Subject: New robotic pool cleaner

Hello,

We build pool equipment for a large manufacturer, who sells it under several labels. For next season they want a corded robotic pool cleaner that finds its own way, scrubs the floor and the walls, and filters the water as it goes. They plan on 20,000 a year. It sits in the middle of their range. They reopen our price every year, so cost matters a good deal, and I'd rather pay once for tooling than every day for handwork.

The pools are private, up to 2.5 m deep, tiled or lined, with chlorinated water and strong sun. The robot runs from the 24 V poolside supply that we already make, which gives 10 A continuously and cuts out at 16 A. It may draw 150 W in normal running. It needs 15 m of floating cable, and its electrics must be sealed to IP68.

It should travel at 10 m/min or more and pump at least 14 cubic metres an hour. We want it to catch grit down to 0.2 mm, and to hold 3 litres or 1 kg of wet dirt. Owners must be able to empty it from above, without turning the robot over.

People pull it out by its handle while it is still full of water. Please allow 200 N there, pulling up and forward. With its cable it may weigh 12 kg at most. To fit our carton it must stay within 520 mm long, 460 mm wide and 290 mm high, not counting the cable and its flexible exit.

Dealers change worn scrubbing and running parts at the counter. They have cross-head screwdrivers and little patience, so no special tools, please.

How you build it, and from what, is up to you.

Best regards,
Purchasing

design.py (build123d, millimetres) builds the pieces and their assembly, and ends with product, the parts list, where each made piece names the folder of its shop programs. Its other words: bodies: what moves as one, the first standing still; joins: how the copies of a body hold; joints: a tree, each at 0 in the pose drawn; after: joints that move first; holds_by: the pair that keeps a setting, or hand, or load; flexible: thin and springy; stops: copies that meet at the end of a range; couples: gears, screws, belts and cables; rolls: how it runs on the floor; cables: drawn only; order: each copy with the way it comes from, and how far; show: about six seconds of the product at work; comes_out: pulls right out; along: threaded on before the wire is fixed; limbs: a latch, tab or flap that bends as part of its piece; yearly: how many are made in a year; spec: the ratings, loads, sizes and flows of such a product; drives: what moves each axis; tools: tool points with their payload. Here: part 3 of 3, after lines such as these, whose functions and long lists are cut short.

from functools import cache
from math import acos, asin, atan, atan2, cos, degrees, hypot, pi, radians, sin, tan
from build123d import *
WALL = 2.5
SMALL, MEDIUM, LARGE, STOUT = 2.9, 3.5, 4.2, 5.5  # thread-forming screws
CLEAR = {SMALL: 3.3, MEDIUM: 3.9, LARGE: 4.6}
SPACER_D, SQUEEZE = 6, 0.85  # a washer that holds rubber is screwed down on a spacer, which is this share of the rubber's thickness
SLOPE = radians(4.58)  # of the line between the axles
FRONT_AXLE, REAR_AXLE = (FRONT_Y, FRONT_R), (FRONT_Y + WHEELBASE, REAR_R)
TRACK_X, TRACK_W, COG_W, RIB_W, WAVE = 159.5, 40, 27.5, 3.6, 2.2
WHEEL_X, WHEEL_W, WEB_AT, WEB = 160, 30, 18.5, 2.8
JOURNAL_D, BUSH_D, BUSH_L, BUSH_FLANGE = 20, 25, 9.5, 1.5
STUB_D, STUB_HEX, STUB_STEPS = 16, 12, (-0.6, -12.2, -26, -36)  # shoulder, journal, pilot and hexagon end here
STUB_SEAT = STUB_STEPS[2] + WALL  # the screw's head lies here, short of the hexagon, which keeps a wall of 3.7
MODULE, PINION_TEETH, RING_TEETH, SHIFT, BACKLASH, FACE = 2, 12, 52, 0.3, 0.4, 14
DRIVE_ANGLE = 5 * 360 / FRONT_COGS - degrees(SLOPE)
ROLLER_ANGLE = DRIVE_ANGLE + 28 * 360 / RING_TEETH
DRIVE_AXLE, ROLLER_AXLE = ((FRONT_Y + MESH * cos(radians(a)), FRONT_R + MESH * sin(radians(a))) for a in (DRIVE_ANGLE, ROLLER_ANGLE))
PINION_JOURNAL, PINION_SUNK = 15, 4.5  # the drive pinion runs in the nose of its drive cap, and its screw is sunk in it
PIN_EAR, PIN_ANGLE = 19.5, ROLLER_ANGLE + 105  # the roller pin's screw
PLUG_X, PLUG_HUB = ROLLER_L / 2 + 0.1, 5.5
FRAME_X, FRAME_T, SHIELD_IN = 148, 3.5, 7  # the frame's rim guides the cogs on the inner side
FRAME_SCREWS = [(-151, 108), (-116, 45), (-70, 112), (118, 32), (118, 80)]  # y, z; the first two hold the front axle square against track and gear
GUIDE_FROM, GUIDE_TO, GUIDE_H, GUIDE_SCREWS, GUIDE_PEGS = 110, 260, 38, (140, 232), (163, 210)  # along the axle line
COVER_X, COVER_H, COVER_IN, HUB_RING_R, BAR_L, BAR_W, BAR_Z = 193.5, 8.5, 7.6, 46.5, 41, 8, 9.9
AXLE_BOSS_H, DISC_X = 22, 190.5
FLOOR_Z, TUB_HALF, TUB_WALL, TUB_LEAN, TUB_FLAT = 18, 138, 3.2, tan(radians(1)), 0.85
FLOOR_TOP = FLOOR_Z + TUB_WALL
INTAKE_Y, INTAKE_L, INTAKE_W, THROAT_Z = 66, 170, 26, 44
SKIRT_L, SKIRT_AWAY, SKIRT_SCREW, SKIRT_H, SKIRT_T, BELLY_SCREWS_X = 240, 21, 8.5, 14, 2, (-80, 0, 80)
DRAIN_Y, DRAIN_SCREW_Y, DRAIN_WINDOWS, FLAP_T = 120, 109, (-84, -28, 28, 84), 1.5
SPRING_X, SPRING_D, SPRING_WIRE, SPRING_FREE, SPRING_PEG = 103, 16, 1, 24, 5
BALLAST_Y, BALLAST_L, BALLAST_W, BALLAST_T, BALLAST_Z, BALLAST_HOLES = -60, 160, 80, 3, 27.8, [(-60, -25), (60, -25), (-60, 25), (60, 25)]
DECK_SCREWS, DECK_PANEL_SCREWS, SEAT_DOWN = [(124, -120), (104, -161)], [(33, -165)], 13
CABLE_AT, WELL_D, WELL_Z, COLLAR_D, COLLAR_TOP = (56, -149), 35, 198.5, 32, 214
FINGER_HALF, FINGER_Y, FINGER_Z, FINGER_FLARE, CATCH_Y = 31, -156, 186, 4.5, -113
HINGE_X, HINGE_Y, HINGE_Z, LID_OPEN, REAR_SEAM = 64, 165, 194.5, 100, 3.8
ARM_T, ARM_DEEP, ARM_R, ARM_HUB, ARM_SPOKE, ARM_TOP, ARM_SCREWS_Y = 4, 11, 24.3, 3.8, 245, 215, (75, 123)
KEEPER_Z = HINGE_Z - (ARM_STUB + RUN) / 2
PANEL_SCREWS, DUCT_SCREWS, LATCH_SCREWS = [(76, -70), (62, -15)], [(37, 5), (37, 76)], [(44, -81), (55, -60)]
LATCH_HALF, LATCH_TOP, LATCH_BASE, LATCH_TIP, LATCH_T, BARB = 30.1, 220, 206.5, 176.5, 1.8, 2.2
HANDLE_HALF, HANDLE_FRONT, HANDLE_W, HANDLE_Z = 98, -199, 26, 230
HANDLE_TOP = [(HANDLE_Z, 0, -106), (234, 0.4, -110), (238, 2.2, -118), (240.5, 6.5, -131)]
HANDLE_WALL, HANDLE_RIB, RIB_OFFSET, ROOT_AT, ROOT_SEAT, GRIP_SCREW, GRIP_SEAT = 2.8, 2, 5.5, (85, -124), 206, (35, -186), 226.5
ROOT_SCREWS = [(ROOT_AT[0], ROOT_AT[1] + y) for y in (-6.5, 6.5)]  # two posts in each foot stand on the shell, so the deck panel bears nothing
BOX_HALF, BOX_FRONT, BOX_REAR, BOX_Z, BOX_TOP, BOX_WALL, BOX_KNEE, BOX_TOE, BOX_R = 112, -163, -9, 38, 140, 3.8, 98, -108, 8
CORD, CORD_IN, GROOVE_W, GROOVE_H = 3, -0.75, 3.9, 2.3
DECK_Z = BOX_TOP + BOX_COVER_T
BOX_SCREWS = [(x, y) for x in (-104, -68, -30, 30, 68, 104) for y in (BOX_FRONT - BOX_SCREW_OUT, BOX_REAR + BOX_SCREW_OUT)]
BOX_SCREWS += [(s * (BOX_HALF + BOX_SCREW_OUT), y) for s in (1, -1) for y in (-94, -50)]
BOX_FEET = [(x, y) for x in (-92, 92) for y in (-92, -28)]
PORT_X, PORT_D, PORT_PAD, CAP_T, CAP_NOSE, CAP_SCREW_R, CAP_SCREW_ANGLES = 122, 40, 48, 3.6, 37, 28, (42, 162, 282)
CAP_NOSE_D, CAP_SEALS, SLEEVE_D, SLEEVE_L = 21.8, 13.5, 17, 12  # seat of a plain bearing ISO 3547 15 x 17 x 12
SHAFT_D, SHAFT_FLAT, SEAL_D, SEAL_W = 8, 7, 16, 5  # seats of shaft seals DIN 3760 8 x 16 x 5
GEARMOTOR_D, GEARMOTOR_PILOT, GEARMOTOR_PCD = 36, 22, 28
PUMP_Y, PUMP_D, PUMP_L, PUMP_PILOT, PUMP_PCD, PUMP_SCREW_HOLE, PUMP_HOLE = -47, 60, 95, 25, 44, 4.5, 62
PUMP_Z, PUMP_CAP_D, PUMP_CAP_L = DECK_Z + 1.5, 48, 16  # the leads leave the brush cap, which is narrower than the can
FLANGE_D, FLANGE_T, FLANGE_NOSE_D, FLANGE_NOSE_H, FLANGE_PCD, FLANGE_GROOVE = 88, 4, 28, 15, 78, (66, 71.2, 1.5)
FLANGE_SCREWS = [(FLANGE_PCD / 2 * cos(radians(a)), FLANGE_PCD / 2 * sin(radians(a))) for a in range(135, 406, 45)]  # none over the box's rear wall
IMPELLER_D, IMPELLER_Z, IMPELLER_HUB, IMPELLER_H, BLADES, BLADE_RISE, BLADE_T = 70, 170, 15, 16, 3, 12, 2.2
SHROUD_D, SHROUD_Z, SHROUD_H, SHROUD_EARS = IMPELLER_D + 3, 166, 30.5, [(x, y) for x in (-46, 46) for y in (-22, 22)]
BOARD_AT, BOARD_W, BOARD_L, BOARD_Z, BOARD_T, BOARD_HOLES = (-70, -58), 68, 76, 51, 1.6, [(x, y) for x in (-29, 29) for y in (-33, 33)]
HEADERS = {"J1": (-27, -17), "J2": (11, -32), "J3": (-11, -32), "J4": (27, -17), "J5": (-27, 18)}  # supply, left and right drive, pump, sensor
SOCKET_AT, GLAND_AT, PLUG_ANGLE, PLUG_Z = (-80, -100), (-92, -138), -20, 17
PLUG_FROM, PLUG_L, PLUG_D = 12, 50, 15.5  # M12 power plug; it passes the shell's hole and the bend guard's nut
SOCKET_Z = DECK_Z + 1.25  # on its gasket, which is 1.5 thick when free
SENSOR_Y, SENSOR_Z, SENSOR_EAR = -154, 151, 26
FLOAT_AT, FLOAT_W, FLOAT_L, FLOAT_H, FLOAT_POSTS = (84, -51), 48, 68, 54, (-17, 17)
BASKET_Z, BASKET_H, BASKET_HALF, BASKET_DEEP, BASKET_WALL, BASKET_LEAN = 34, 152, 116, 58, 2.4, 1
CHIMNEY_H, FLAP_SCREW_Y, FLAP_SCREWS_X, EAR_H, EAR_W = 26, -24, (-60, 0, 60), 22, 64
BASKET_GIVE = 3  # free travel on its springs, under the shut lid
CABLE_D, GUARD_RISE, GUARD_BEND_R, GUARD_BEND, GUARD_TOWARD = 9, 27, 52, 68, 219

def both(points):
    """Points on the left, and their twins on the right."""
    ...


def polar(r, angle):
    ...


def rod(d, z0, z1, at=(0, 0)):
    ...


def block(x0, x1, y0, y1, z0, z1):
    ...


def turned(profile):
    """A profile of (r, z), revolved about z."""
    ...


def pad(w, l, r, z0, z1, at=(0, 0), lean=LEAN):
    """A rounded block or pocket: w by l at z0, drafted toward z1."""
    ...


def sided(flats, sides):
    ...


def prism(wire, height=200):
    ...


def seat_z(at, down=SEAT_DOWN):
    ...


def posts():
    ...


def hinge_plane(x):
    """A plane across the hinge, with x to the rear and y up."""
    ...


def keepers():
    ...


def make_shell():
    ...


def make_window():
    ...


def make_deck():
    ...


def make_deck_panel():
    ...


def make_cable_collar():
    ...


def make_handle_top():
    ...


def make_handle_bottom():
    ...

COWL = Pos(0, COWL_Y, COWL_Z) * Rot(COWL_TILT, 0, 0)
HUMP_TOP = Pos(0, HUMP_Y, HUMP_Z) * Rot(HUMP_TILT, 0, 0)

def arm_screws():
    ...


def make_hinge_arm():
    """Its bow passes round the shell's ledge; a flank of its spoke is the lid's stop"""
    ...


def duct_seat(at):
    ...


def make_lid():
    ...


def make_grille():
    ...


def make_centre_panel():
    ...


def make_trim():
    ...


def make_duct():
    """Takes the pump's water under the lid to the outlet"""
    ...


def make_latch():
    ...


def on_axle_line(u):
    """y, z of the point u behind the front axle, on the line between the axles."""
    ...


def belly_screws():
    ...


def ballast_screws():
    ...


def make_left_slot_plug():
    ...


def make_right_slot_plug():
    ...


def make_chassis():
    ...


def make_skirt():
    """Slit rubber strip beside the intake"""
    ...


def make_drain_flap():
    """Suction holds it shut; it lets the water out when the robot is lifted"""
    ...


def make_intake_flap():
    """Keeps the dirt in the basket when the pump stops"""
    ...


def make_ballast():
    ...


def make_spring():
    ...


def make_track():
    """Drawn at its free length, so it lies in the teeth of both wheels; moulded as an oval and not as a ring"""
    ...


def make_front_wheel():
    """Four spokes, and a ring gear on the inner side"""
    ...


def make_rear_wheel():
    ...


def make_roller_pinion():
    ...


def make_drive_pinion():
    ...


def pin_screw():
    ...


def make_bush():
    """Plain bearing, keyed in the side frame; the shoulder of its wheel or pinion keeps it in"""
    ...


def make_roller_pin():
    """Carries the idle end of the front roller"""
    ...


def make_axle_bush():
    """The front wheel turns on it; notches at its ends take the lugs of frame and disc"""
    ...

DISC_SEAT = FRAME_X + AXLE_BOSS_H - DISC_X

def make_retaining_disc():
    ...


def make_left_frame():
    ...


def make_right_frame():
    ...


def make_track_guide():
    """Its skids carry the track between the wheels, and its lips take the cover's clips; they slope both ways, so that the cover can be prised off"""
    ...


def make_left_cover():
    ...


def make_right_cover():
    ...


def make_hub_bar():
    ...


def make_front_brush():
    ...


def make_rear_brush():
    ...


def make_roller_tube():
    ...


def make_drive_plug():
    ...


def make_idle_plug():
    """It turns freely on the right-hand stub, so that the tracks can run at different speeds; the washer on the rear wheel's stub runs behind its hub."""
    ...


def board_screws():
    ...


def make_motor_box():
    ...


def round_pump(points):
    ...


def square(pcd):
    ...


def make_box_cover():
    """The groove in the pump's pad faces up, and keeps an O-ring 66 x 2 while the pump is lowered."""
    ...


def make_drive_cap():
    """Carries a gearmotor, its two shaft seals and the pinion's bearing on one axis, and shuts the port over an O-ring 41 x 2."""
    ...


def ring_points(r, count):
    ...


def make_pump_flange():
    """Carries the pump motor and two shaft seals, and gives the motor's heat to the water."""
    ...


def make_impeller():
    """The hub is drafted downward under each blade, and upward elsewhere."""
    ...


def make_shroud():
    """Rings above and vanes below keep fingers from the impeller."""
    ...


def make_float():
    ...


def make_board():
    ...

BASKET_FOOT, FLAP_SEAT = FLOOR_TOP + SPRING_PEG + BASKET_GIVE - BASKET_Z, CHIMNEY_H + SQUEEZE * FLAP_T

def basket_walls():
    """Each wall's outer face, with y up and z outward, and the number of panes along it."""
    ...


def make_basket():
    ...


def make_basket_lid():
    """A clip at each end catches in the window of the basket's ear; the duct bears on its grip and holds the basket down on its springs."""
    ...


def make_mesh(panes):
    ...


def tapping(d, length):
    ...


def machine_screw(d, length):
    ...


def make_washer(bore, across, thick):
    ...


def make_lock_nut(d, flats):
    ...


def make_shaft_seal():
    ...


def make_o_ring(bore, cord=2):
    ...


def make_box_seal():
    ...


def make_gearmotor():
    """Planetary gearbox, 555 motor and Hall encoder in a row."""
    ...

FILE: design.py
def motor_shaft(flat, end):
    """Its end is chamfered, and its flat runs out in a ramp of 30 degrees, for the lips of the seals."""
    r, x = SHAFT_D / 2, SHAFT_FLAT - SHAFT_D / 2
    with BuildPart() as part:
        add(turned([(0, -19.9), (r, -19.9), (r, end - 1.5), (r - 0.8, end), (0, end)]))
        with BuildSketch(Plane.XZ):
            Polygon((x, end), (x, flat), (r + 1, flat - (r + 1 - x) / tan(radians(30))), (r + 1, end), align=None)
        extrude(amount=r, both=True, mode=Mode.SUBTRACT)
        add(rod(4, end - 11, end), mode=Mode.SUBTRACT)
    return part.part


DRIVE_SHAFT = (WHEEL_X + STUB_STEPS[1] - PORT_X, WHEEL_X + FACE - PINION_SUNK - PORT_X)  # where the flat begins, and the end
PUMP_SHAFT = (IMPELLER_Z - PUMP_Z, IMPELLER_Z + IMPELLER_H - PUMP_Z)


def make_pump_motor():
    r, cap, pilot_r = PUMP_D / 2, PUMP_CAP_D / 2, PUMP_PILOT / 2 - 0.05
    with BuildPart() as part:
        add(turned([(0, -PUMP_L), (12, -PUMP_L), (12, 3 - PUMP_L), (cap, 3 - PUMP_L), (cap, PUMP_CAP_L - PUMP_L), (r - 2, PUMP_CAP_L - PUMP_L), (r, PUMP_CAP_L + 2 - PUMP_L),
                    (r, -0.5), (r - 0.5, 0), (pilot_r, 0), (pilot_r, 2), (0, 2)]))
        add([rod(SHAFT_D + 0.05, -20, 2)] + [rod(4, -7, 0, p) for p in square(PUMP_PCD)], mode=Mode.SUBTRACT)
    return part.part


def make_socket():
    """Angled, with its mouth toward +x."""
    with BuildPart() as part:
        add(turned([(0, -11), (8, -11), (8, 0), (12.5, 0), (12.5, 3), (9, 3), (9, PLUG_Z + 6), (6, PLUG_Z + 9), (0, PLUG_Z + 9)]))
        add(Plane.YZ * rod(12, 0, PLUG_FROM + 9, (0, PLUG_Z)))
        add(Plane.YZ * rod(8.2, PLUG_FROM, PLUG_FROM + 9, (0, PLUG_Z)), mode=Mode.SUBTRACT)
    return part.part


def make_socket_gasket():
    return turned([(8, 0), (12, 0), (12, 1.5), (8, 1.5)])


def make_plug():
    r = PLUG_D / 2
    return turned([(6, 0), (r, 0), (r, 13), (r - 1, 13), (r - 1, 14), (r, 14), (r, PLUG_L - 14), (CABLE_D / 2 + 1, PLUG_L), (0, PLUG_L), (0, 0.5), (4, 0.5), (4, 9), (6, 9)])


def make_sleeve():
    outer, inner = SLEEVE_D / 2 + 0.02, PINION_JOURNAL / 2 + 0.07
    return turned([(inner, 0), (outer - 0.3, 0), (outer, 0.5), (outer, SLEEVE_L), (inner + 0.3, SLEEVE_L), (inner, SLEEVE_L - 0.3)])


def make_gland():
    with BuildPart() as part:
        add([turned([(0, -8), (6, -8), (6, 5.5), (8.35, 5.5), (8.35, 16), (6, 22), (0, 22)]), prism(Wire.make_polygon(sided(15, 6)), 3.5)])
        add(rod(4, -8, 22), mode=Mode.SUBTRACT)
    return part.part


def make_sensor():
    """Potted infrared sensor behind the window"""
    with BuildPart() as part:
        add([pad(42, 20, 3, 0, 15, lean=0), pad(2 * SENSOR_EAR + 8, 9, 4, 0, WALL, lean=0)] + [Plane.XZ * rod(7, 9, 12, (x, 7.5)) for x in (-10, 10)])
        add([rod(CLEAR[SMALL], 0, 3, p) for p in both([(SENSOR_EAR, 0)])], mode=Mode.SUBTRACT)
    return part.part


def connector_plug(wide, deep, high, wall=0.78):
    """It stands on the floor of its header, 0.04 tight; a groove keys it."""
    with BuildPart() as part:
        add(block(wall - wide / 2, wide / 2 - wall, wall - deep / 2, deep / 2 - wall, 2, high))
        add(block(-1, 1, -deep / 2, 1.6 - deep / 2, 2, high), mode=Mode.SUBTRACT)
    return part.part


def connector_header(wide, deep, high):
    with BuildPart() as part:
        add(block(-wide / 2, wide / 2, -deep / 2, deep / 2, 0, 0.7 * high))
        add(connector_plug(wide, deep, high, 0.8), mode=Mode.SUBTRACT)
    return part.part


def make_desiccant():
    with BuildPart() as part:
        Box(40, 46, 10, align=(Align.CENTER, Align.CENTER, Align.MIN))
        fillet(part.edges(), 4)
    return part.part


GUARD = Pos(*CABLE_AT, COLLAR_TOP) * Rot(0, 0, GUARD_TOWARD)


def on_guard(angle):
    """A plane across the bend guard, which bends toward its x."""
    return Plane(Pos(GUARD_BEND_R, 0, GUARD_RISE) * Rot(0, angle, 0) * Pos(-GUARD_BEND_R, 0, 0))


def make_bend_guard():
    bore, ribs = CABLE_D / 2 + 0.4, 7
    with BuildPart() as part:
        add(turned([(bore, -25), (10, -25), (10, 0), (12.5, 0), (12.5, GUARD_RISE - 2), (11, GUARD_RISE + 1), (bore, GUARD_RISE + 1)]))
        for k in range(1, ribs + 1):
            r, h = 12.6 - 0.45 * k, 8 if k == ribs else 2.1
            add(on_guard(k * (GUARD_BEND - 8) / ribs) * turned([(bore + 0.3, -2.1), (r - 0.8, -2.1), (r, -1.2), (r, h - 0.9), (r - 0.8, h), (bore + 0.3, h)]))
        with BuildSketch(on_guard(0)):
            with Locations((bore + 1.9, 0), (-bore - 1.9, 0)):
                Rectangle(2.4, 5)
        revolve(axis=Axis((GUARD_BEND_R, 0, GUARD_RISE), (0, 1, 0)), revolution_arc=GUARD_BEND - 8)
    return part.part


# ======== Places
def side(s, x, point, angle=0):
    """On the left (s = 1) or right side at x and (y, z), with z outward, turned by angle about +x."""
    return Location(Plane((s * x, *point), x_dir=(0, 1, 0), z_dir=(s, 0, 0))) * Rot(0, 0, s * angle)


def up(point, z):
    """A screw that is driven upward."""
    return Pos(*point, z) * Rot(180, 0, 0)


SIDES, TILT = (1, -1), -degrees(SLOPE)
ROLLERS = ((ROLLER_AXLE, ROLLER_ANGLE), (REAR_AXLE, TILT))
AT_REST = Rot(0, 0, 45)  # each brush stands on two rows of fins
WASHER, KEEPER, WHEEL_WASHER = (4.3, 12, 1), (5.3, 15, 1.2), (6.6, 22, 2)  # ISO 7093 M4 and M5, ISO 7094 M6
PUMP, BASKET = Pos(0, PUMP_Y, PUMP_Z), Pos(0, INTAKE_Y, BASKET_Z)
CAPS = [side(s, PORT_X, DRIVE_AXLE, CAP_SCREW_ANGLES[0]) for s in SIDES]
SOCKET = Pos(*SOCKET_AT, SOCKET_Z) * Rot(0, 0, PLUG_ANGLE)
PLUG = SOCKET * Pos(PLUG_FROM, 0, PLUG_Z) * Rot(0, 90, 0)
STUB_END = Location(Plane((-WHEEL_X - STUB_STEPS[3], *REAR_AXLE), x_dir=(0, 1, 0), z_dir=(1, 0, 0)))  # of the right rear wheel, inside the roller
SHAFT_ENDS = [side(s, PORT_X + DRIVE_SHAFT[1], DRIVE_AXLE) for s in SIDES] + [PUMP * Pos(0, 0, PUMP_SHAFT[1])]
# No two kinds fit each other: size when plugged together, and places on the board
CONNECTORS = {"Supply": ((10.2, 5.2, 16), ["J1"]), "Power": ((7.9, 8.5, 16.5), ["J4"]), "Motor": ((17.4, 5.8, 10), ["J2", "J3"]), "Sensor": ((9.9, 5.8, 10), ["J5"])}


def header(name):
    return Pos(BOARD_AT[0] + HEADERS[name][0], BOARD_AT[1] + HEADERS[name][1], BOARD_Z + BOARD_T)


def copies(places, piece):
    return [place * piece for place in places]


def on_board(kind, half):
    size, names = CONNECTORS[kind]
    return copies([header(name) for name in names], half(*size))


if __name__ == "__main__":
    grip, short, medium = (tapping(*size) for size in ((SMALL, 9.5), (MEDIUM, 9.5), (MEDIUM, 13)))
    frame, long, arm_screw, stub_screw = (tapping(LARGE, length) for length in (13, 16, 22, 25))
    washer, keeper = make_washer(*WASHER), make_washer(*KEEPER)
    belly = [up(p, FLOOR_Z - SQUEEZE * thick) for group, thick in zip(belly_screws(), (SKIRT_T, FLAP_T)) for p in group]
    chimney = [BASKET * Pos(x, FLAP_SCREW_Y, FLAP_SEAT) for x in FLAP_SCREWS_X]
    assembly = Compound(children=[
        Pos() * make_chassis(),  # Chassis-1
        *copies([Pos(0, INTAKE_Y + s * SKIRT_AWAY, FLOOR_Z) * Rot(0, 0, 90 - 90 * s) for s in (-1, 1)], make_skirt()),  # Skirt
        Pos(0, DRAIN_SCREW_Y, FLOOR_Z - FLAP_T) * make_drain_flap(),  # Drain flap-1
        *copies(belly, washer),  # Belly washer
        *copies([at * Pos(0, 0, WASHER[2]) for at in belly], short),  # Belly screw
        *copies([Pos(0, BALLAST_Y, BALLAST_Z + k * BALLAST_T) for k in range(2)], make_ballast()),  # Ballast
        *copies([Pos(*p, BALLAST_Z + 2 * BALLAST_T) for p in ballast_screws()], medium),  # Ballast screw
        *copies([Pos(*p, FLOOR_TOP) for p in both([(SPRING_X, INTAKE_Y)])], make_spring()),  # Basket spring
        Pos() * make_left_slot_plug(),  # Left slot plug-1
        Pos() * make_right_slot_plug(),  # Right slot plug-1
        Pos() * make_motor_box(),  # Motor box-1
        *copies([up(p, FLOOR_Z) for p in BOX_FEET], long),  # Box foot screw
        Pos(*BOARD_AT, BOARD_Z) * make_board(),  # Board-1
        *copies([Pos(*p, BOARD_Z + BOARD_T) for p in board_screws()], grip),  # Board screw
        *on_board("Supply", connector_header),  # Supply connector
        *on_board("Supply", connector_plug),  # Supply plug
        *on_board("Power", connector_header),  # Power connector
        *on_board("Power", connector_plug),  # Power plug
        *on_board("Motor", connector_header),  # Motor connector
        *on_board("Motor", connector_plug),  # Motor plug
        *on_board("Sensor", connector_header),  # Sensor connector
        *on_board("Sensor", connector_plug),  # Sensor plug
        Pos(70, BOARD_AT[1], BOX_Z + BOX_WALL) * make_desiccant(),  # Desiccant-1
        *copies(CAPS, make_drive_cap()),  # Drive cap
        *copies([cap * Pos(0, 0, 0.75) for cap in CAPS], make_o_ring(41)),  # Cap O-ring
        *copies([cap * Pos(*p, CAP_T) for cap in CAPS for p in ring_points(CAP_SCREW_R, 3)], medium),  # Cap screw
        *copies(CAPS, make_gearmotor()),  # Gear motor
        *copies([side(s, PORT_X, DRIVE_AXLE, DRIVE_ANGLE) for s in SIDES], motor_shaft(*DRIVE_SHAFT)),  # Gear motor shaft
        *copies([cap * Pos(*p, CAP_T) for cap in CAPS for p in square(GEARMOTOR_PCD)], machine_screw(3, 8)),  # Gear motor screw
        *copies([at * Pos(0, 0, top - k * SEAL_W) for at, top in ((CAPS[0], CAP_SEALS), (CAPS[1], CAP_SEALS), (PUMP, FLANGE_NOSE_H)) for k in (2, 1)], make_shaft_seal()),  # Shaft seal
        *copies([cap * Pos(0, 0, CAP_NOSE - SLEEVE_L) for cap in CAPS], make_sleeve()),  # Pinion bearing
        Pos(0, 0, BOX_TOP - GROOVE_H / 2) * make_box_seal(),  # Box seal-1
        Pos() * make_box_cover(),  # Box cover-1
        *copies([Pos(*p, DECK_Z) for p in BOX_SCREWS], medium),  # Box screw
        PUMP * make_pump_flange(),  # Pump flange-1
        PUMP * Pos(0, 0, -FLANGE_GROOVE[2] / 2) * make_o_ring(66),  # Flange O-ring-1
        *copies([PUMP * Pos(*p, FLANGE_T) for p in FLANGE_SCREWS], medium),  # Flange screw
        PUMP * make_pump_motor(),  # Pump motor-1
        PUMP * motor_shaft(*PUMP_SHAFT),  # Pump shaft-1
        *copies([PUMP * Pos(*p, FLANGE_T) for p in square(PUMP_PCD)], machine_screw(4, 10)),  # Pump motor screw
        Pos(0, PUMP_Y, IMPELLER_Z) * make_impeller(),  # Impeller-1
        *copies(SHAFT_ENDS, washer),  # Shaft washer
        *copies([end * Pos(0, 0, WASHER[2]) for end in SHAFT_ENDS], machine_screw(4, 10)),  # Shaft screw
        Pos(0, PUMP_Y, SHROUD_Z) * make_shroud(),  # Shroud-1
        *copies([Pos(*p, SHROUD_Z + WALL) for p in round_pump(SHROUD_EARS)], medium),  # Shroud screw
        *copies([Pos(*p, DECK_Z) for p in both([FLOAT_AT])], make_float()),  # Float
        SOCKET * make_socket(),  # Socket-1
        Pos(*SOCKET_AT, (DECK_Z + SOCKET_Z - 1.5) / 2) * make_socket_gasket(),  # Socket gasket-1
        up(SOCKET_AT, BOX_TOP) * make_lock_nut(16, 22),  # Socket nut-1
        PLUG * make_plug(),  # Plug-1
        Pos(*GLAND_AT, DECK_Z) * make_gland(),  # Sensor gland-1
        Pos(*GLAND_AT, DECK_Z - 0.375) * make_o_ring(12, 1),  # Gland O-ring-1
        up(GLAND_AT, BOX_TOP) * make_lock_nut(12, 17),  # Gland nut-1
        Pos(0, SENSOR_Y, SENSOR_Z) * make_sensor(),  # Sensor-1
        *copies([Pos(*p, SENSOR_Z + WALL) for p in both([(SENSOR_EAR, SENSOR_Y)])], grip),  # Sensor screw
        BASKET * make_basket(),  # Basket-1
        *copies([BASKET * place for place, panes in basket_walls()[0::2]], make_mesh(5)),  # Long mesh
        *copies([BASKET * place for place, panes in basket_walls()[1::2]], make_mesh(2)),  # Short mesh
        BASKET * Pos(0, FLAP_SCREW_Y, CHIMNEY_H) * make_intake_flap(),  # Intake flap-1
        *copies(chimney, washer),  # Intake flap washer
        *copies([at * Pos(0, 0, WASHER[2]) for at in chimney], short),  # Intake flap screw
        BASKET * Pos(0, 0, BASKET_H) * make_basket_lid(),  # Basket lid-1
        Pos() * make_shell(),  # Shell-1
        *copies([up(p, z - WALL) for p, z in posts()], medium),  # Shell screw
        Pos() * make_window(),  # Window-1
        Pos() * make_deck(),  # Deck-1
        Pos() * make_deck_panel(),  # Deck panel-1
        *copies([up(p, seat_z(p) - WALL) for p in both(DECK_SCREWS + DECK_PANEL_SCREWS)], short),  # Deck screw
        Pos() * make_handle_top(),  # Handle top-1
        Pos() * make_handle_bottom(),  # Handle bottom-1
        *copies([up(p, GRIP_SEAT) for p in both([GRIP_SCREW])], grip),  # Grip screw
        *copies([up(p, ROOT_SEAT - WALL) for p in both(ROOT_SCREWS)], stub_screw),  # Handle screw
        Pos(*CABLE_AT, WELL_Z) * make_cable_collar(),  # Cable collar-1
        GUARD * make_bend_guard(),  # Bend guard-1
        up(CABLE_AT, WELL_Z - WALL) * make_lock_nut(20, 26),  # Guard nut-1
        Pos() * make_lid(),  # Lid-1
        *copies([Location(hinge_plane(s * HINGE_X)) for s in SIDES], make_hinge_arm()),  # Hinge arm
        *copies([up(p, ARM_TOP - ARM_DEEP) for p in arm_screws()], arm_screw),  # Arm screw
        *copies([up(p, KEEPER_Z) for p in keepers()], keeper),  # Keeper washer
        *copies([up(p, KEEPER_Z - KEEPER[2]) for p in keepers()], frame),  # Keeper screw
        Pos() * make_centre_panel(),  # Centre panel-1
        *copies([up(p, seat_z(p) - WALL) for p in both(PANEL_SCREWS)], short),  # Panel screw
        HUMP_TOP * make_trim(),  # Trim-1
        COWL * Pos(0, 0, -WALL) * make_grille(),  # Grille-1
        Pos() * make_duct(),  # Duct-1
        *copies([up(p, duct_seat(p) - WALL) for p in both(DUCT_SCREWS)], medium),  # Duct screw
        Pos() * make_latch(),  # Latch-1
        *copies([up(p, LATCH_BASE - WALL) for p in both(LATCH_SCREWS)], short),  # Latch screw
        side(1, FRAME_X, FRONT_AXLE) * make_left_frame(),  # Left frame-1
        side(-1, FRAME_X, FRONT_AXLE) * make_right_frame(),  # Right frame-1
        *copies([side(s, FRAME_X + FRAME_T, p) for s in SIDES for p in FRAME_SCREWS], frame),  # Frame screw
        *copies([side(s, FRAME_X + FRAME_T, FRONT_AXLE, TILT) for s in SIDES], make_track_guide()),  # Track guide

        *copies([side(s, FRAME_X + FRAME_T + WALL, on_axle_line(u)) for s in SIDES for u in GUIDE_SCREWS], long),  # Guide screw
        *copies([side(s, FRAME_X, p) for s, p in ((1, REAR_AXLE), (1, ROLLER_AXLE), (-1, REAR_AXLE))], make_bush()),  # Bush
        side(-1, FRAME_X, ROLLER_AXLE, PIN_ANGLE) * make_roller_pin(),  # Roller pin-1
        side(-1, FRAME_X + BUSH_L + BUSH_FLANGE, pin_screw()) * grip,  # Pin screw-1
        *copies([side(s, FRAME_X + FRAME_T, FRONT_AXLE) for s in SIDES], make_axle_bush()),  # Axle bush
        *copies([side(s, WHEEL_X, DRIVE_AXLE, DRIVE_ANGLE) for s in SIDES], make_drive_pinion()),  # Drive pinion
        side(1, WHEEL_X, *ROLLERS[0]) * make_roller_pinion(),  # Roller pinion-1
        *copies([side(s, WHEEL_X, FRONT_AXLE, DRIVE_ANGLE) for s in SIDES], make_front_wheel()),  # Front wheel
        *copies([side(s, DISC_X, FRONT_AXLE) for s in SIDES], make_retaining_disc()),  # Retaining disc
        *copies([side(s, DISC_X + DISC_SEAT + WALL, FRONT_AXLE) for s in SIDES], long),  # Disc screw
        *copies([side(s, WHEEL_X, *ROLLERS[1]) for s in SIDES], make_rear_wheel()),  # Rear wheel
        STUB_END * make_washer(*WHEEL_WASHER),  # Wheel washer-1
        STUB_END * Pos(0, 0, WHEEL_WASHER[2]) * tapping(STOUT, 13),  # Wheel screw-1
        *copies([side(1, 0, *roller) for roller in ROLLERS], make_roller_tube()),  # Roller tube
        side(1, 0, *ROLLERS[0]) * AT_REST * make_front_brush(),  # Front brush-1
        side(1, 0, *ROLLERS[1]) * AT_REST * make_rear_brush(),  # Rear brush-1
        *copies([side(1, PLUG_X, *roller) for roller in ROLLERS], make_drive_plug()),  # Drive plug
        *copies([side(-1, PLUG_X, *roller) for roller in ROLLERS], make_idle_plug()),  # Idle plug
        *copies([side(1, WHEEL_X + STUB_SEAT, *roller) for roller in ROLLERS], stub_screw),  # Roller screw
        *copies([side(s, TRACK_X, FRONT_AXLE, TILT) for s in SIDES], make_track()),  # Track
        side(1, COVER_X, FRONT_AXLE, TILT) * make_left_cover(),  # Left cover-1
        side(-1, COVER_X, FRONT_AXLE, TILT) * make_right_cover(),  # Right cover-1
        *copies([side(s, COVER_X + BAR_Z, FRONT_AXLE) for s in SIDES], make_hub_bar()),  # Hub bar
    ])


# ======== The product
WHITE, PALE, GREY, BLUE, BLACK, IVORY = "#ecedee plastic", "#e2e4e7 plastic", "#cfd2d3 plastic", "#3563be plastic", "#222326 plastic", "#efece0 plastic"
MADE = {
    "ABS": {"Chassis": GREY, "Left frame": GREY, "Right frame": GREY, "Duct": GREY, "Shroud": GREY, "Trim": "chrome", "Hub bar": "chrome"},
    "ASA": {"Shell": WHITE, "Deck": BLUE, "Deck panel": PALE, "Handle top": PALE, "Handle bottom": PALE, "Cable collar": BLUE, "Lid": BLUE, "Centre panel": PALE,
            "Grille": GREY, "Left cover": BLUE, "Right cover": BLUE},
    "PC": {"Window": "#5c5243 plastic"},
    "acetal (POM)": {"Front wheel": GREY, "Rear wheel": GREY, "Retaining disc": GREY, "Track guide": GREY, "Drive plug": GREY, "Idle plug": GREY, "Latch": PALE, "Drive pinion": IVORY, "Roller pinion": IVORY},
    "HDPE": {"Bush": IVORY, "Axle bush": IVORY, "Roller pin": IVORY},
    "PBT-GF30": {"Motor box": BLACK, "Box cover": BLACK, "Drive cap": BLACK, "Impeller": IVORY, "Hinge arm": BLACK},
    "PP": {"Basket": GREY, "Basket lid": BLUE},
    "PVC": {"Roller tube": GREY},
    "TPE": {"Front brush": "#c8ccd1 plastic", "Rear brush": "#c8ccd1 plastic"},  # 50 Shore A: bent fins take about 4 N off the tracks
    "TPU": {"Track": "#c3cbd0 plastic"},  # polyether, 90 Shore A
    "rubber EPDM": {"Skirt": "black rubber", "Drain flap": "black rubber", "Intake flap": "black rubber", "Left slot plug": "black rubber", "Right slot plug": "black rubber"},
    "foam": {"Float": "#3a3b3e plastic"},
    "stainless steel 316": {"Ballast": "stainless steel", "Pump flange": "stainless steel"},
    "stainless steel 304": {"Basket spring": "stainless steel"},
    "FR4": {"Board": "green plastic"},
}
SCREWS = {
    "TAPPING 2.9x9.5": ("Board screw", "Sensor screw", "Grip screw", "Pin screw"),
    "TAPPING 3.5x9.5": ("Belly screw", "Intake flap screw", "Deck screw", "Panel screw", "Latch screw"),
    "TAPPING 3.5x13": ("Ballast screw", "Cap screw", "Box screw", "Flange screw", "Shroud screw", "Duct screw", "Shell screw"),
    "TAPPING 4.2x13": ("Frame screw", "Keeper screw"),
    "TAPPING 4.2x16": ("Box foot screw", "Guide screw", "Disc screw"),
    "TAPPING 4.2x22": ("Arm screw",),
    "TAPPING 4.2x25": ("Handle screw", "Roller screw"),
    "TAPPING 5.5x13": ("Wheel screw",),
}
GEARMOTOR = "DC gear motor 36 mm, 24 V 20 W, 27:1, 130 rpm, with ball bearings, Hall encoder and a long stainless shaft"
CONNECTOR_KINDS = {"Supply": "XT30 {}, 2 poles, keyed, 15 A", "Power": "JST VH {}, 2 poles, 10 A", "Motor": "JST XH {}, 6 poles, 3 A", "Sensor": "JST XH {}, 3 poles"}
PUMP_MOTOR = "DC motor 60 mm, 24 V 80 W, 2800 rpm, with ball bearings, thermal cut-out and a stainless shaft"


def thread(male, d, pitch, z0, z1, at=(0, 0)):
    return {"male": male, "d": d, "pitch": pitch, "from": [*at, z0], "to": [*at, z1]}


def bought(name, material, finish, grams, *threads):
    return {"bought": name, "material": material, "finish": finish, "grams": grams, **({"threads": list(threads)} if threads else {})}


def some(name, first, last=None):
    """Copies 1 to first, or first to last."""
    return [f"{name}-{k}" for k in (range(first, last + 1) if last else range(1, first + 1))]


def put(names, way=None, travel=30):
    return {"put": [names] if isinstance(names, str) else names, **({"from": list(way), "travel": travel} if way else {})}


def way_of(place):
    return [round(v, 4) for v in Plane(place).z_dir]


def point(place, *p):
    return [round(v, 2) for v in Plane(place).from_local_coords(p)]


STEEL = ("stainless steel 316", "stainless steel")
TOP_DOWN, BOTTOM_UP, FROM_LEFT, FROM_RIGHT = (0, 0, 1), (0, 0, -1), (1, 0, 0), (-1, 0, 0)
HANDS = (("left", 1, 1), ("right", 2, -1))
SLOT_PLUGS = ["Left slot plug-1", "Right slot plug-1"]


def hinge(name, axle, x, on="chassis"):
    return {"name": name, "type": "hinge", "on": on, "moves": name, "at": [x, *axle], "axis": [1, 0, 0]}


def roller_pieces(n):
    return [f"Roller tube-{n}", ("Front brush-1", "Rear brush-1")[n - 1], f"Drive plug-{n}", f"Idle plug-{n}", f"Roller screw-{n}"]


def connectors(half):
    return [name for kind, (_, places) in CONNECTORS.items() for name in some(f"{kind} {half}", len(places))]


def drive_steps(n, s):
    out, inner = (s, 0, 0), (-s, 0, 0)
    return [put(f"Drive cap-{n}"), put(f"Shaft seal-{2 * n - 1}", out, 50), put(f"Shaft seal-{2 * n}", out, 50), put(f"Pinion bearing-{n}", out),
            put([f"Gear motor-{n}", f"Gear motor shaft-{n}"], inner, 70), put(some("Gear motor screw", 4 * n - 3, 4 * n), out, 50), put(f"Cap O-ring-{n}", inner, 120)]


def roller_steps(n):
    tube, sleeve, plug = roller_pieces(n)[:3]
    return [put(tube), put(sleeve, FROM_LEFT, 310), put(plug, FROM_LEFT, 50)]


def frame_steps(n, s):
    out, screws = (s, 0, 0), len(FRAME_SCREWS)
    return [put(some("Frame screw", screws * (n - 1) + 1, screws * n), out, 60), put(f"Track guide-{n}", out, 60), put(some("Guide screw", 2 * n - 1, 2 * n), out, 60),
            put(f"Drive pinion-{n}", out, 60), put(f"Shaft washer-{n}", out, 40), put(f"Shaft screw-{n}", out, 40)]


def wheel_steps(name, n, s):
    """The front wheel's ramped teeth stretch the track as it goes in, and its flange then shuts the track in."""
    out = (s, 0, 0)
    return [put(f"Axle bush-{n}", out, 60), put(f"Front wheel-{n}", out, 50), put(f"Retaining disc-{n}", out), put(f"Disc screw-{n}", out, 50),
            put(f"{name.title()} cover-1", out), put(f"Hub bar-{n}", out, 10)]


def lead(d, finish, *through):
    return {"d": d, "finish": finish, "through": [["chassis", list(p), list(way)] for p, way in through]}


def plug_top(kind, k=0, dx=0):
    size, places = CONNECTORS[kind]
    return point(header(places[k]), dx, 0, size[2]), BOTTOM_UP


def loop(centre, r, start, heights):
    """A service loop, anticlockwise from the angle start: a point at each quarter turn."""
    return [([round(c + v, 2) for c, v in zip(centre, polar(r, a))] + [z], [round(v, 4) for v in (*polar(1, a + 90), 0)]) for a, z in zip(range(start, 1000, 90), heights)]


def along_cable(s, z, climb):
    """A point of the floating cable, s out from the deck's collar, heading back to the robot."""
    return point(GUARD, s, 0, z - COLLAR_TOP), way_of(GUARD * Rot(0, climb - 90, 0))


GUARD_WAY = [(point(GUARD * Location(on_guard(a)), 0, 0, 0), [-v for v in way_of(GUARD * Location(on_guard(a)))]) for a in (GUARD_BEND, GUARD_BEND / 2, 0)]
CABLE_Z, BOARD_LOOP = SOCKET_Z + PLUG_Z, (-72, -46)
LATCH_ROOT = [0, CATCH_Y + 2, LATCH_TOP - 3]

product = {
    "name": "Corded tracked robotic pool cleaner",
    "yearly": 20000,
    "pieces": {
        **{name: {"folder": name.lower().replace(" ", "_"), "material": material, "finish": finish, **({"flexible": True} if name == "Basket spring" else {})}
           for material, group in MADE.items() for name, finish in group.items()},
        **{name: {"bought": size, "material": STEEL[0], "finish": STEEL[1]} for size, group in SCREWS.items() for name in group},
        "Gear motor": bought(GEARMOTOR, "steel", "zinc steel", 470, *[thread(False, 3, 0.5, 0, -6, p) for p in square(GEARMOTOR_PCD)]),
        "Gear motor shaft": bought(GEARMOTOR, *STEEL, 27, thread(False, 4, 0.7, DRIVE_SHAFT[1], DRIVE_SHAFT[1] - 11)),
        "Pump motor": bought(PUMP_MOTOR, "steel", "black paint", 1080, *[thread(False, 4, 0.7, 0, -7, p) for p in square(PUMP_PCD)]),
        "Pump shaft": bought(PUMP_MOTOR, *STEEL, 24, thread(False, 4, 0.7, PUMP_SHAFT[1], PUMP_SHAFT[1] - 11)),
        "Gear motor screw": bought("sealing pan head screw M3x8, A4, with O-ring under the head and threadlocking patch", *STEEL, 0.8, thread(True, 3, 0.5, 0, -8)),
        "Pump motor screw": bought("sealing pan head screw M4x10, A4, with O-ring under the head and threadlocking patch", *STEEL, 2, thread(True, 4, 0.7, 0, -10)),
        "Shaft screw": bought("pan head screw ISO 7045 M4x10, A4, with threadlocking patch", *STEEL, 2, thread(True, 4, 0.7, 0, -10)),
        **{name: bought("wide washer ISO 7093 M4, A4", *STEEL, 0.8) for name in ("Shaft washer", "Belly washer", "Intake flap washer")},
        "Keeper washer": bought("wide washer ISO 7093 M5, A4", *STEEL, 1.5),
        "Wheel washer": bought("extra wide washer ISO 7094 M6, A4", *STEEL, 5.5),
        "Pinion bearing": bought("plain bearing 15x17x12, polymer, for use under water", "acetal (POM)", IVORY, 1),
        "Shaft seal": bought("radial shaft seal 8x16x5 FKM", "rubber FKM", "black rubber", 2),
        **{f"{name} O-ring": {"bought": f"ORING {size}", "material": "rubber EPDM"} for name, size in (("Cap", "41x2"), ("Flange", "66x2"), ("Gland", "12x1"))},
        "Box seal": bought("O-ring 230x3 EPDM", "rubber EPDM", "black rubber", 6),
        "Socket": bought("angled panel socket M12 L-coded IP68, 2 poles used, 63 V 16 A", "PA6", BLACK, 14, thread(True, 16, 1.5, 0, -11),
                         {"male": True, "d": 12, "pitch": 1, "from": [PLUG_FROM, 0, PLUG_Z], "to": [PLUG_FROM + 9, 0, PLUG_Z]}),
        "Socket gasket": bought("flat gasket 16x24x1.5 EPDM", "rubber EPDM", "black rubber", 0.4),
        "Socket nut": bought("lock nut M16x1.5", "PA6", BLACK, 1, thread(False, 16, 1.5, 0, 5)),
        "Plug": bought("cable plug M12 L-coded IP68, 2 poles used, 63 V 16 A, moulded on, with coupling ring", "PA6", BLACK, 22, thread(False, 12, 1, 0, 9)),
        "Sensor gland": {"bought": "GLAND M12", "finish": BLACK},
        "Gland nut": bought("lock nut M12x1.5", "PA6", BLACK, 1, thread(False, 12, 1.5, 0, 5)),
        "Bend guard": bought("cable gland M20x1.5, long thread, with ribbed bend guard and cable clamp", "PA6", BLACK, 20, thread(True, 20, 1.5, 0, -25)),  # sold straight; the cable's pull bends it
        "Guard nut": bought("lock nut M20x1.5", "PA6", BLACK, 2, thread(False, 20, 1.5, 0, 5)),
        "Sensor": bought("infrared obstacle sensor, potted IP68, 3.3 V 20 mA", "PC", BLACK, 22),
        **{f"{kind} {half}": bought(name.format(sold), "PA6", IVORY, 1) for kind, name in CONNECTOR_KINDS.items() for half, sold in (("connector", "board connector"), ("plug", "cable plug"))},
        "Desiccant": bought("silica gel bag 15 g, self-adhesive", "card", "#c9a46a plastic", 15),
        "Long mesh": bought("woven filter mesh 150 micron, PP, 218 x 129", "PP", WHITE, 4),
        "Short mesh": bought("woven filter mesh 150 micron, PP, 89 x 129", "PP", WHITE, 2),
    },
    "bodies": {
        "chassis": ["Chassis-1"],
        **{f"{name} drive": [f"Gear motor shaft-{n}", f"Drive pinion-{n}", f"Shaft washer-{n}", f"Shaft screw-{n}"] for name, n, s in HANDS},
        **{f"{name} wheel": [f"Front wheel-{n}"] for name, n, s in HANDS},
        "left rear wheel": ["Rear wheel-1", *roller_pieces(2)],
        "right rear wheel": ["Rear wheel-2", "Wheel washer-1", "Wheel screw-1"],
        "front roller": ["Roller pinion-1", *roller_pieces(1)],
        "impeller": ["Pump shaft-1", "Impeller-1", "Shaft washer-3", "Shaft screw-3"],
        "lid": ["Lid-1", "Centre panel-1", "Trim-1", "Grille-1", "Duct-1", "Latch-1", *some("Panel screw", 4), *some("Duct screw", 4), *some("Latch screw", 4),
                *some("Hinge arm", 2), *some("Arm screw", 4)],
        "basket": ["Basket-1", "Basket lid-1", "Intake flap-1", *some("Intake flap washer", 3), *some("Intake flap screw", 3), *some("Long mesh", 2), *some("Short mesh", 2)],
    },
    "joins": [
        *[[f"Shaft seal-{k}", seat, "press"] for k, seat in zip(range(1, 7), ["Drive cap-1"] * 2 + ["Drive cap-2"] * 2 + ["Pump flange-1"] * 2)],
        *[[f"Bush-{k}", "Left frame-1" if k < 3 else "Right frame-1", "press"] for k in (1, 2, 3)],
        *[[f"Pinion bearing-{n}", f"Drive cap-{n}", "press"] for n in (1, 2)],
        *[[f"{plug} plug-{n}", f"Roller tube-{n}", "press"] for n in (1, 2) for plug in ("Drive", "Idle")],  # a light push fit: the eight sides drive, and the frames trap them
        *[join for name, n, s in HANDS for join in ([f"{name.title()} cover-1", f"Track guide-{n}", "snap"], [f"Hub bar-{n}", f"{name.title()} cover-1", "glue"],
                                                     [f"Basket spring-{n}", "Chassis-1", "clamp"], [f"Float-{n}", "Box cover-1", "press"])],
        *[[name, "Chassis-1", "clamp"] for name in SLOT_PLUGS],  # wedged between the flanks of its slot, which its lip and bead straddle
        *[[name, "Board-1", "solder"] for name in connectors("connector")],
        *[[plug, name, "press"] for plug, name in zip(connectors("plug"), connectors("connector"))],  # held by the grip of their contacts
        *[[name, "Basket-1", "weld"] for name in some("Long mesh", 2) + some("Short mesh", 2)],
        ["Window-1", "Shell-1", "glue"], ["Trim-1", "Centre panel-1", "glue"], ["Grille-1", "Lid-1", "weld"], ["Desiccant-1", "Motor box-1", "glue"], ["Basket lid-1", "Basket-1", "snap"],
    ],
    "joints": [
        *[joint for name, n, s in HANDS for joint in (hinge(f"{name} drive", DRIVE_AXLE, s * (FRAME_X + 5)), hinge(f"{name} wheel", FRONT_AXLE, s * (WHEEL_X + WHEEL_W / 2)),
                                                        hinge(f"{name} rear wheel", REAR_AXLE, s * (FRAME_X + 5)))],
        hinge("front roller", ROLLER_AXLE, FRAME_X + 5),
        {"name": "impeller", "type": "hinge", "on": "chassis", "moves": "impeller", "at": [0, PUMP_Y, PUMP_Z], "axis": [0, 0, 1]},
        {"name": "lid", "type": "hinge", "on": "chassis", "moves": "lid", "at": [0, HINGE_Y, HINGE_Z], "axis": [-1, 0, 0], "range": [0, LID_OPEN], "after": {"latch": 5}, "holds_by": "hand"},
        {"name": "basket", "type": "slide", "on": "chassis", "moves": "basket", "at": [0, INTAKE_Y, BASKET_Z], "axis": [0, 0, 1], "range": [-BASKET_GIVE, 220], "comes_out": True,
         "after": {"latch": 5, "lid": LID_OPEN}, "holds_by": "hand"},  # the shut lid holds it down; with the lid open its springs lift it a few mm
    ],
    "limbs": [{"name": "latch", "of": "Latch-1", "box": [[-FINGER_HALF, CATCH_Y - 5, LATCH_TIP - 1], [FINGER_HALF, CATCH_Y + 5, LATCH_ROOT[2]]], "at": LATCH_ROOT, "axis": [1, 0, 0], "range": [0, 5]}],
    "stops": [{"joint": "lid", "at": 0, "between": ["Lid-1", "Shell-1"]}, {"joint": "lid", "at": LID_OPEN, "between": ["Hinge arm-1", "Shell-1"]},
              {"joint": "basket", "at": -BASKET_GIVE, "between": ["Basket-1", "Chassis-1"]}],
    "couples": [
        *[couple for name, n, s in HANDS for couple in (
            {"follows": f"{name} drive", "drive": f"{name} wheel", "ratio": RING_TEETH / PINION_TEETH, "between": [f"Drive pinion-{n}", f"Front wheel-{n}"]},
            {"follows": f"{name} rear wheel", "drive": f"{name} wheel", "between": [f"Rear wheel-{n}", f"Front wheel-{n}"], "belt": f"Track-{n}"})],
        {"follows": "front roller", "drive": "left wheel", "ratio": RING_TEETH / PINION_TEETH, "between": ["Roller pinion-1", "Front wheel-1"]},
    ],
    # The gear motor's 1 N m (2.5 peak) and 130 rpm, through 52:12 at 90%: 30 rpm at the wheel, 13 m/min on the floor.
    "drives": [
        *[{"joint": f"{name} wheel", "by": [f"Gear motor-{n}", f"Gear motor shaft-{n}"], "rated": 3.9, "peak": 9.7, "speed": 180} for name, n, s in HANDS],
        {"joint": "impeller", "by": ["Pump motor-1", "Pump shaft-1"], "rated": 0.27, "peak": 0.6, "speed": 16800},
    ],
    "rolls": {"along": [0, -1, 0], "wheels": [[f"{name} wheel", f"Front wheel-{n}"] for name, n, s in HANDS]},  # the tracks lie between these wheels and the floor
    "tools": [{"on": "Basket-1", "at": [0, INTAKE_Y, BASKET_Z + 40], "payload_kg": 1}],
    # Supply: the poolside box, which is left out, gives 24 V DC, 10 A lasting, and limits at 16 A. It feeds the floating cable (2 x 1.5 mm2), plug and socket (16 A),
    #   J1 (15 A) and a slow 8 A fuse, which opens on a fault. The robot draws 6.3 A rated, of which the cable takes about 2 V, and 14.4 A with all peaks at once.
    #   The box's button and timer cut this rail, and with it every drive. There are no brakes and no fan.
    # 24 V rail: left and right gearmotor (1 A rated, 2.5 A peak) from one DRV8871 each, by J2 and J3; pump motor (4.2 A rated, 9.3 A peak) from a MOSFET, by J4 (10 A).
    #   The controller reads the pump's current at a shunt: it holds it to the peak, and stops the pump when it is jammed or runs light, out of the water.
    # 5 V rail, 0.06 A, from a 78M05: the MOSFET's gate driver and the 3.3 V regulator.
    # 3.3 V rail, 0.05 A, from an AMS1117: controller, gyroscope, both Hall encoders (four more cores of the motor leads) and the nose sensor (J5).
    # The floating cable and the three leads of the box cover have service loops: they are plugged with the top, or the cover, held a hand's width above its seat.
    "cables": [
        lead(CABLE_D, "#5bb4ee plastic", along_cable(240, 242, 0), along_cable(184, 264, 32), along_cable(90, 296, 0), *GUARD_WAY, ((*CABLE_AT, 189), BOTTOM_UP),
             ((84, -151, CABLE_Z), FROM_LEFT), *loop((100, -124), 27, 270, [CABLE_Z] * 3), ((44, -97, CABLE_Z), FROM_RIGHT), ((18, -110, CABLE_Z), (-1, -1, 0)),
             ((-9, -123.5, CABLE_Z), FROM_RIGHT), (point(PLUG, 0, 0, PLUG_L), [-v for v in way_of(PLUG)])),
        *[lead(2.4, finish, ((SOCKET_AT[0] + k, SOCKET_AT[1], SOCKET_Z - 11), BOTTOM_UP), ((-68 + k, -88, 114), (1, 1, 0)), *loop(BOARD_LOOP, 23 + k, 0, (114, 114, 112)),
               ((-97 - k, -66, 98), (0, -1, -1)), plug_top("Supply", 0, -k)) for k, finish in ((-2, "black plastic"), (2, "red plastic"))],
        *[lead(2.4, finish, ((PUMP_CAP_D / 2, PUMP_Y + k, PUMP_Z - PUMP_L + 9), FROM_LEFT), ((64 + k, -66, 64), (0, -1, 0.2)), ((44, -86 - k, 70), FROM_RIGHT),
               ((-8, -85 - k, 80), (-1, 0, 0.3)), ((-28, -81 - k, 84), (-1, 0.4, 0)), plug_top("Power", 0, -k)) for k, finish in ((-2, "black plastic"), (2, "red plastic"))],
        lead(4, "grey plastic", ((22, DRIVE_AXLE[0] + 17, DRIVE_AXLE[1]), (0, 1, 0)), ((0, -94, 92), FROM_RIGHT), ((-40, -92, 86), (-1, 0, -0.3)), plug_top("Motor", 0)),
        lead(4, "grey plastic", ((-22, DRIVE_AXLE[0] + 17, DRIVE_AXLE[1]), (0, 1, 0)), ((-48, -92, 102), FROM_RIGHT), plug_top("Motor", 1)),
        lead(3.5, "black plastic", ((-21, SENSOR_Y, SENSOR_Z + 11), FROM_RIGHT), ((-70, -144, 184), (-1, 0.3, 0)), ((*GLAND_AT, DECK_Z + 22), BOTTOM_UP), ((*GLAND_AT, DECK_Z - 7), BOTTOM_UP),
             ((-93, -122, 121.4), (0, 1, -0.15)), ((-90, -86, 106), (0, 1, -0.3)), *loop(BOARD_LOOP, 17, 270, (101, 98, 95, 92, 89, 86, 83)), plug_top("Sensor")),
    ],
    "order": [
        *[{"group": f"{name} drive unit", "steps": drive_steps(n, s)} for name, n, s in HANDS],
        {"group": "pump", "steps": [put("Pump flange-1"), put("Shaft seal-5", TOP_DOWN), put("Shaft seal-6", TOP_DOWN), put(["Pump motor-1", "Pump shaft-1"], BOTTOM_UP, 60),
                                    put(some("Pump motor screw", 4), TOP_DOWN)]},
        {"group": "box top", "steps": [
            put("Box cover-1"), put("Flange O-ring-1", TOP_DOWN, 40), put("@pump", TOP_DOWN, 130), put(some("Flange screw", len(FLANGE_SCREWS)), TOP_DOWN),
            put(["Socket gasket-1", "Gland O-ring-1"], TOP_DOWN), put(["Socket-1", "Sensor gland-1"], TOP_DOWN), put(["Socket nut-1", "Gland nut-1"], BOTTOM_UP),
            put("Sensor-1", TOP_DOWN), put(some("Sensor screw", 2), TOP_DOWN), put("Impeller-1", TOP_DOWN), put("Shaft washer-3", TOP_DOWN), put("Shaft screw-3", TOP_DOWN),
            put("Shroud-1", TOP_DOWN), put(some("Shroud screw", 4), TOP_DOWN), put(some("Float", 2), TOP_DOWN, 60)]},
        {"group": "controller", "steps": [put("Board-1"), put(connectors("connector"), TOP_DOWN)]},
        {"group": "motor unit", "steps": [
            put("Motor box-1"), put("@controller", TOP_DOWN, 100), put(some("Board screw", 4), TOP_DOWN, 100), put("Desiccant-1", TOP_DOWN, 110),
            *[step for name, n, s in HANDS for step in (put(f"@{name} drive unit", (s, 0, 0), 120), put(some("Cap screw", 3 * n - 2, 3 * n), (s, 0, 0)))],
            put(connectors("plug"), TOP_DOWN, 100), put("Box seal-1", TOP_DOWN), put("@box top", TOP_DOWN, 110), put(some("Box screw", len(BOX_SCREWS)), TOP_DOWN)]},
        {"group": "basket", "steps": [
            put("Basket-1"), put("Intake flap-1", TOP_DOWN, 160), put(some("Intake flap washer", 3), TOP_DOWN, 160), put(some("Intake flap screw", 3), TOP_DOWN, 160),
            *[{"put": [name], "path": [[-5 * v for v in way_of(place)], [0, 0, 170]]} for name, (place, _) in zip(("Long mesh-1", "Short mesh-1", "Long mesh-2", "Short mesh-2"), basket_walls())],
            put("Basket lid-1", TOP_DOWN, 40)]},
        {"group": "handle", "steps": [put("Handle top-1"), put("Handle bottom-1", BOTTOM_UP), put(some("Grip screw", 2), BOTTOM_UP)]},
        {"group": "lid", "steps": [put("Lid-1"), put("Grille-1", BOTTOM_UP, 60), put("Centre panel-1", TOP_DOWN), put(some("Panel screw", 4), BOTTOM_UP), put("Trim-1", way_of(HUMP_TOP)),
                                   put("Duct-1", BOTTOM_UP, 60), put(some("Duct screw", 4), BOTTOM_UP, 50)]},
        {"group": "top", "steps": [
            put("Shell-1"), put("Window-1", (0, -1, 0)), put("Deck-1", TOP_DOWN), put("Deck panel-1", TOP_DOWN), put(some("Deck screw", 6), BOTTOM_UP, 80), put("Cable collar-1", TOP_DOWN),
            put("@handle", TOP_DOWN), put(some("Handle screw", 4), BOTTOM_UP, 80), put("Bend guard-1", TOP_DOWN, 60), put("Guard nut-1", BOTTOM_UP, 80),
            put(some("Hinge arm", 2), BOTTOM_UP, 110), put(some("Keeper washer", 4), BOTTOM_UP, 80), put(some("Keeper screw", 4), BOTTOM_UP, 80),
            put("@lid", TOP_DOWN, 60), put(some("Arm screw", 4), BOTTOM_UP, 110), put("Latch-1", BOTTOM_UP, 120), put(some("Latch screw", 4), BOTTOM_UP, 100)]},
        {"group": "front brush", "steps": [*roller_steps(1), put("Idle plug-1", FROM_RIGHT)]},
        {"group": "rear brush", "steps": roller_steps(2)},
        *[{"group": f"{name} track", "steps": [put(f"Rear wheel-{n}"), put(f"Track-{n}", (-s, 0, 0), 90)]} for name, n, s in HANDS],
        {"group": "right side", "steps": [put("Right frame-1"), put("Bush-3", FROM_RIGHT), put("@right track", FROM_RIGHT, 80), put("Idle plug-2", FROM_LEFT),
                                          put("Wheel washer-1", FROM_LEFT), put("Wheel screw-1", FROM_LEFT)]},
        put("Chassis-1"), put(some("Skirt", 2) + ["Drain flap-1"], BOTTOM_UP), put(some("Belly washer", 9), BOTTOM_UP), put(some("Belly screw", 9), BOTTOM_UP),
        put("Ballast-1", TOP_DOWN, 140), put("Ballast-2", TOP_DOWN, 140), put(some("Ballast screw", 4), TOP_DOWN, 140),
        put("@motor unit", TOP_DOWN, 150), put(some("Box foot screw", 4), BOTTOM_UP), put(SLOT_PLUGS[0], FROM_LEFT, 40), put(SLOT_PLUGS[1], FROM_RIGHT, 40),
        put(some("Basket spring", 2), TOP_DOWN, 140), put("@basket", TOP_DOWN, 140),
        put("Left frame-1", FROM_LEFT, 60), *frame_steps(1, 1), put(some("Bush", 2), FROM_LEFT, 40), put("Roller pinion-1", FROM_LEFT, 70), put("@left track", FROM_LEFT, 80),
        put("@front brush", FROM_RIGHT, 320), put("@rear brush", FROM_RIGHT, 320), put(some("Roller screw", 2), FROM_LEFT, 80),
        put("@right side", FROM_RIGHT, 60), *frame_steps(2, -1), put("Roller pin-1", FROM_RIGHT, 80), put("Pin screw-1", FROM_RIGHT, 60),
        *wheel_steps(*HANDS[0]), *wheel_steps(*HANDS[1]),
        put("Plug-1", way_of(PLUG), 20), put("@top", TOP_DOWN, 120), put(some("Shell screw", 6), BOTTOM_UP, 40),
    ],
    "show": [
        {"move": {"roll": 450, "impeller": 3000}, "seconds": 1.9, "steady": True},
        {"move": {"roll": 0, "impeller": 6000}, "seconds": 1.9, "steady": True},
        {"move": {"latch": 5}, "seconds": 0.3}, {"move": {"lid": LID_OPEN}, "seconds": 1}, {"move": {"basket": 160}, "seconds": 1},
    ],
    "spec": {
        "size": [410, 470, None],
        "grams": 10500,
        "volts": 24, "watts": 150, "ip": 68,  # only the motor box is sealed; water fills the rest, the rollers through their plugs
        "loads": [{"on": "Handle top-1", "newtons": 200, "way": [0, -0.7, 0.7], "at": [0, HANDLE_FRONT + HANDLE_W / 2, HANDLE_TOP[-1][0]]}],
    },
}
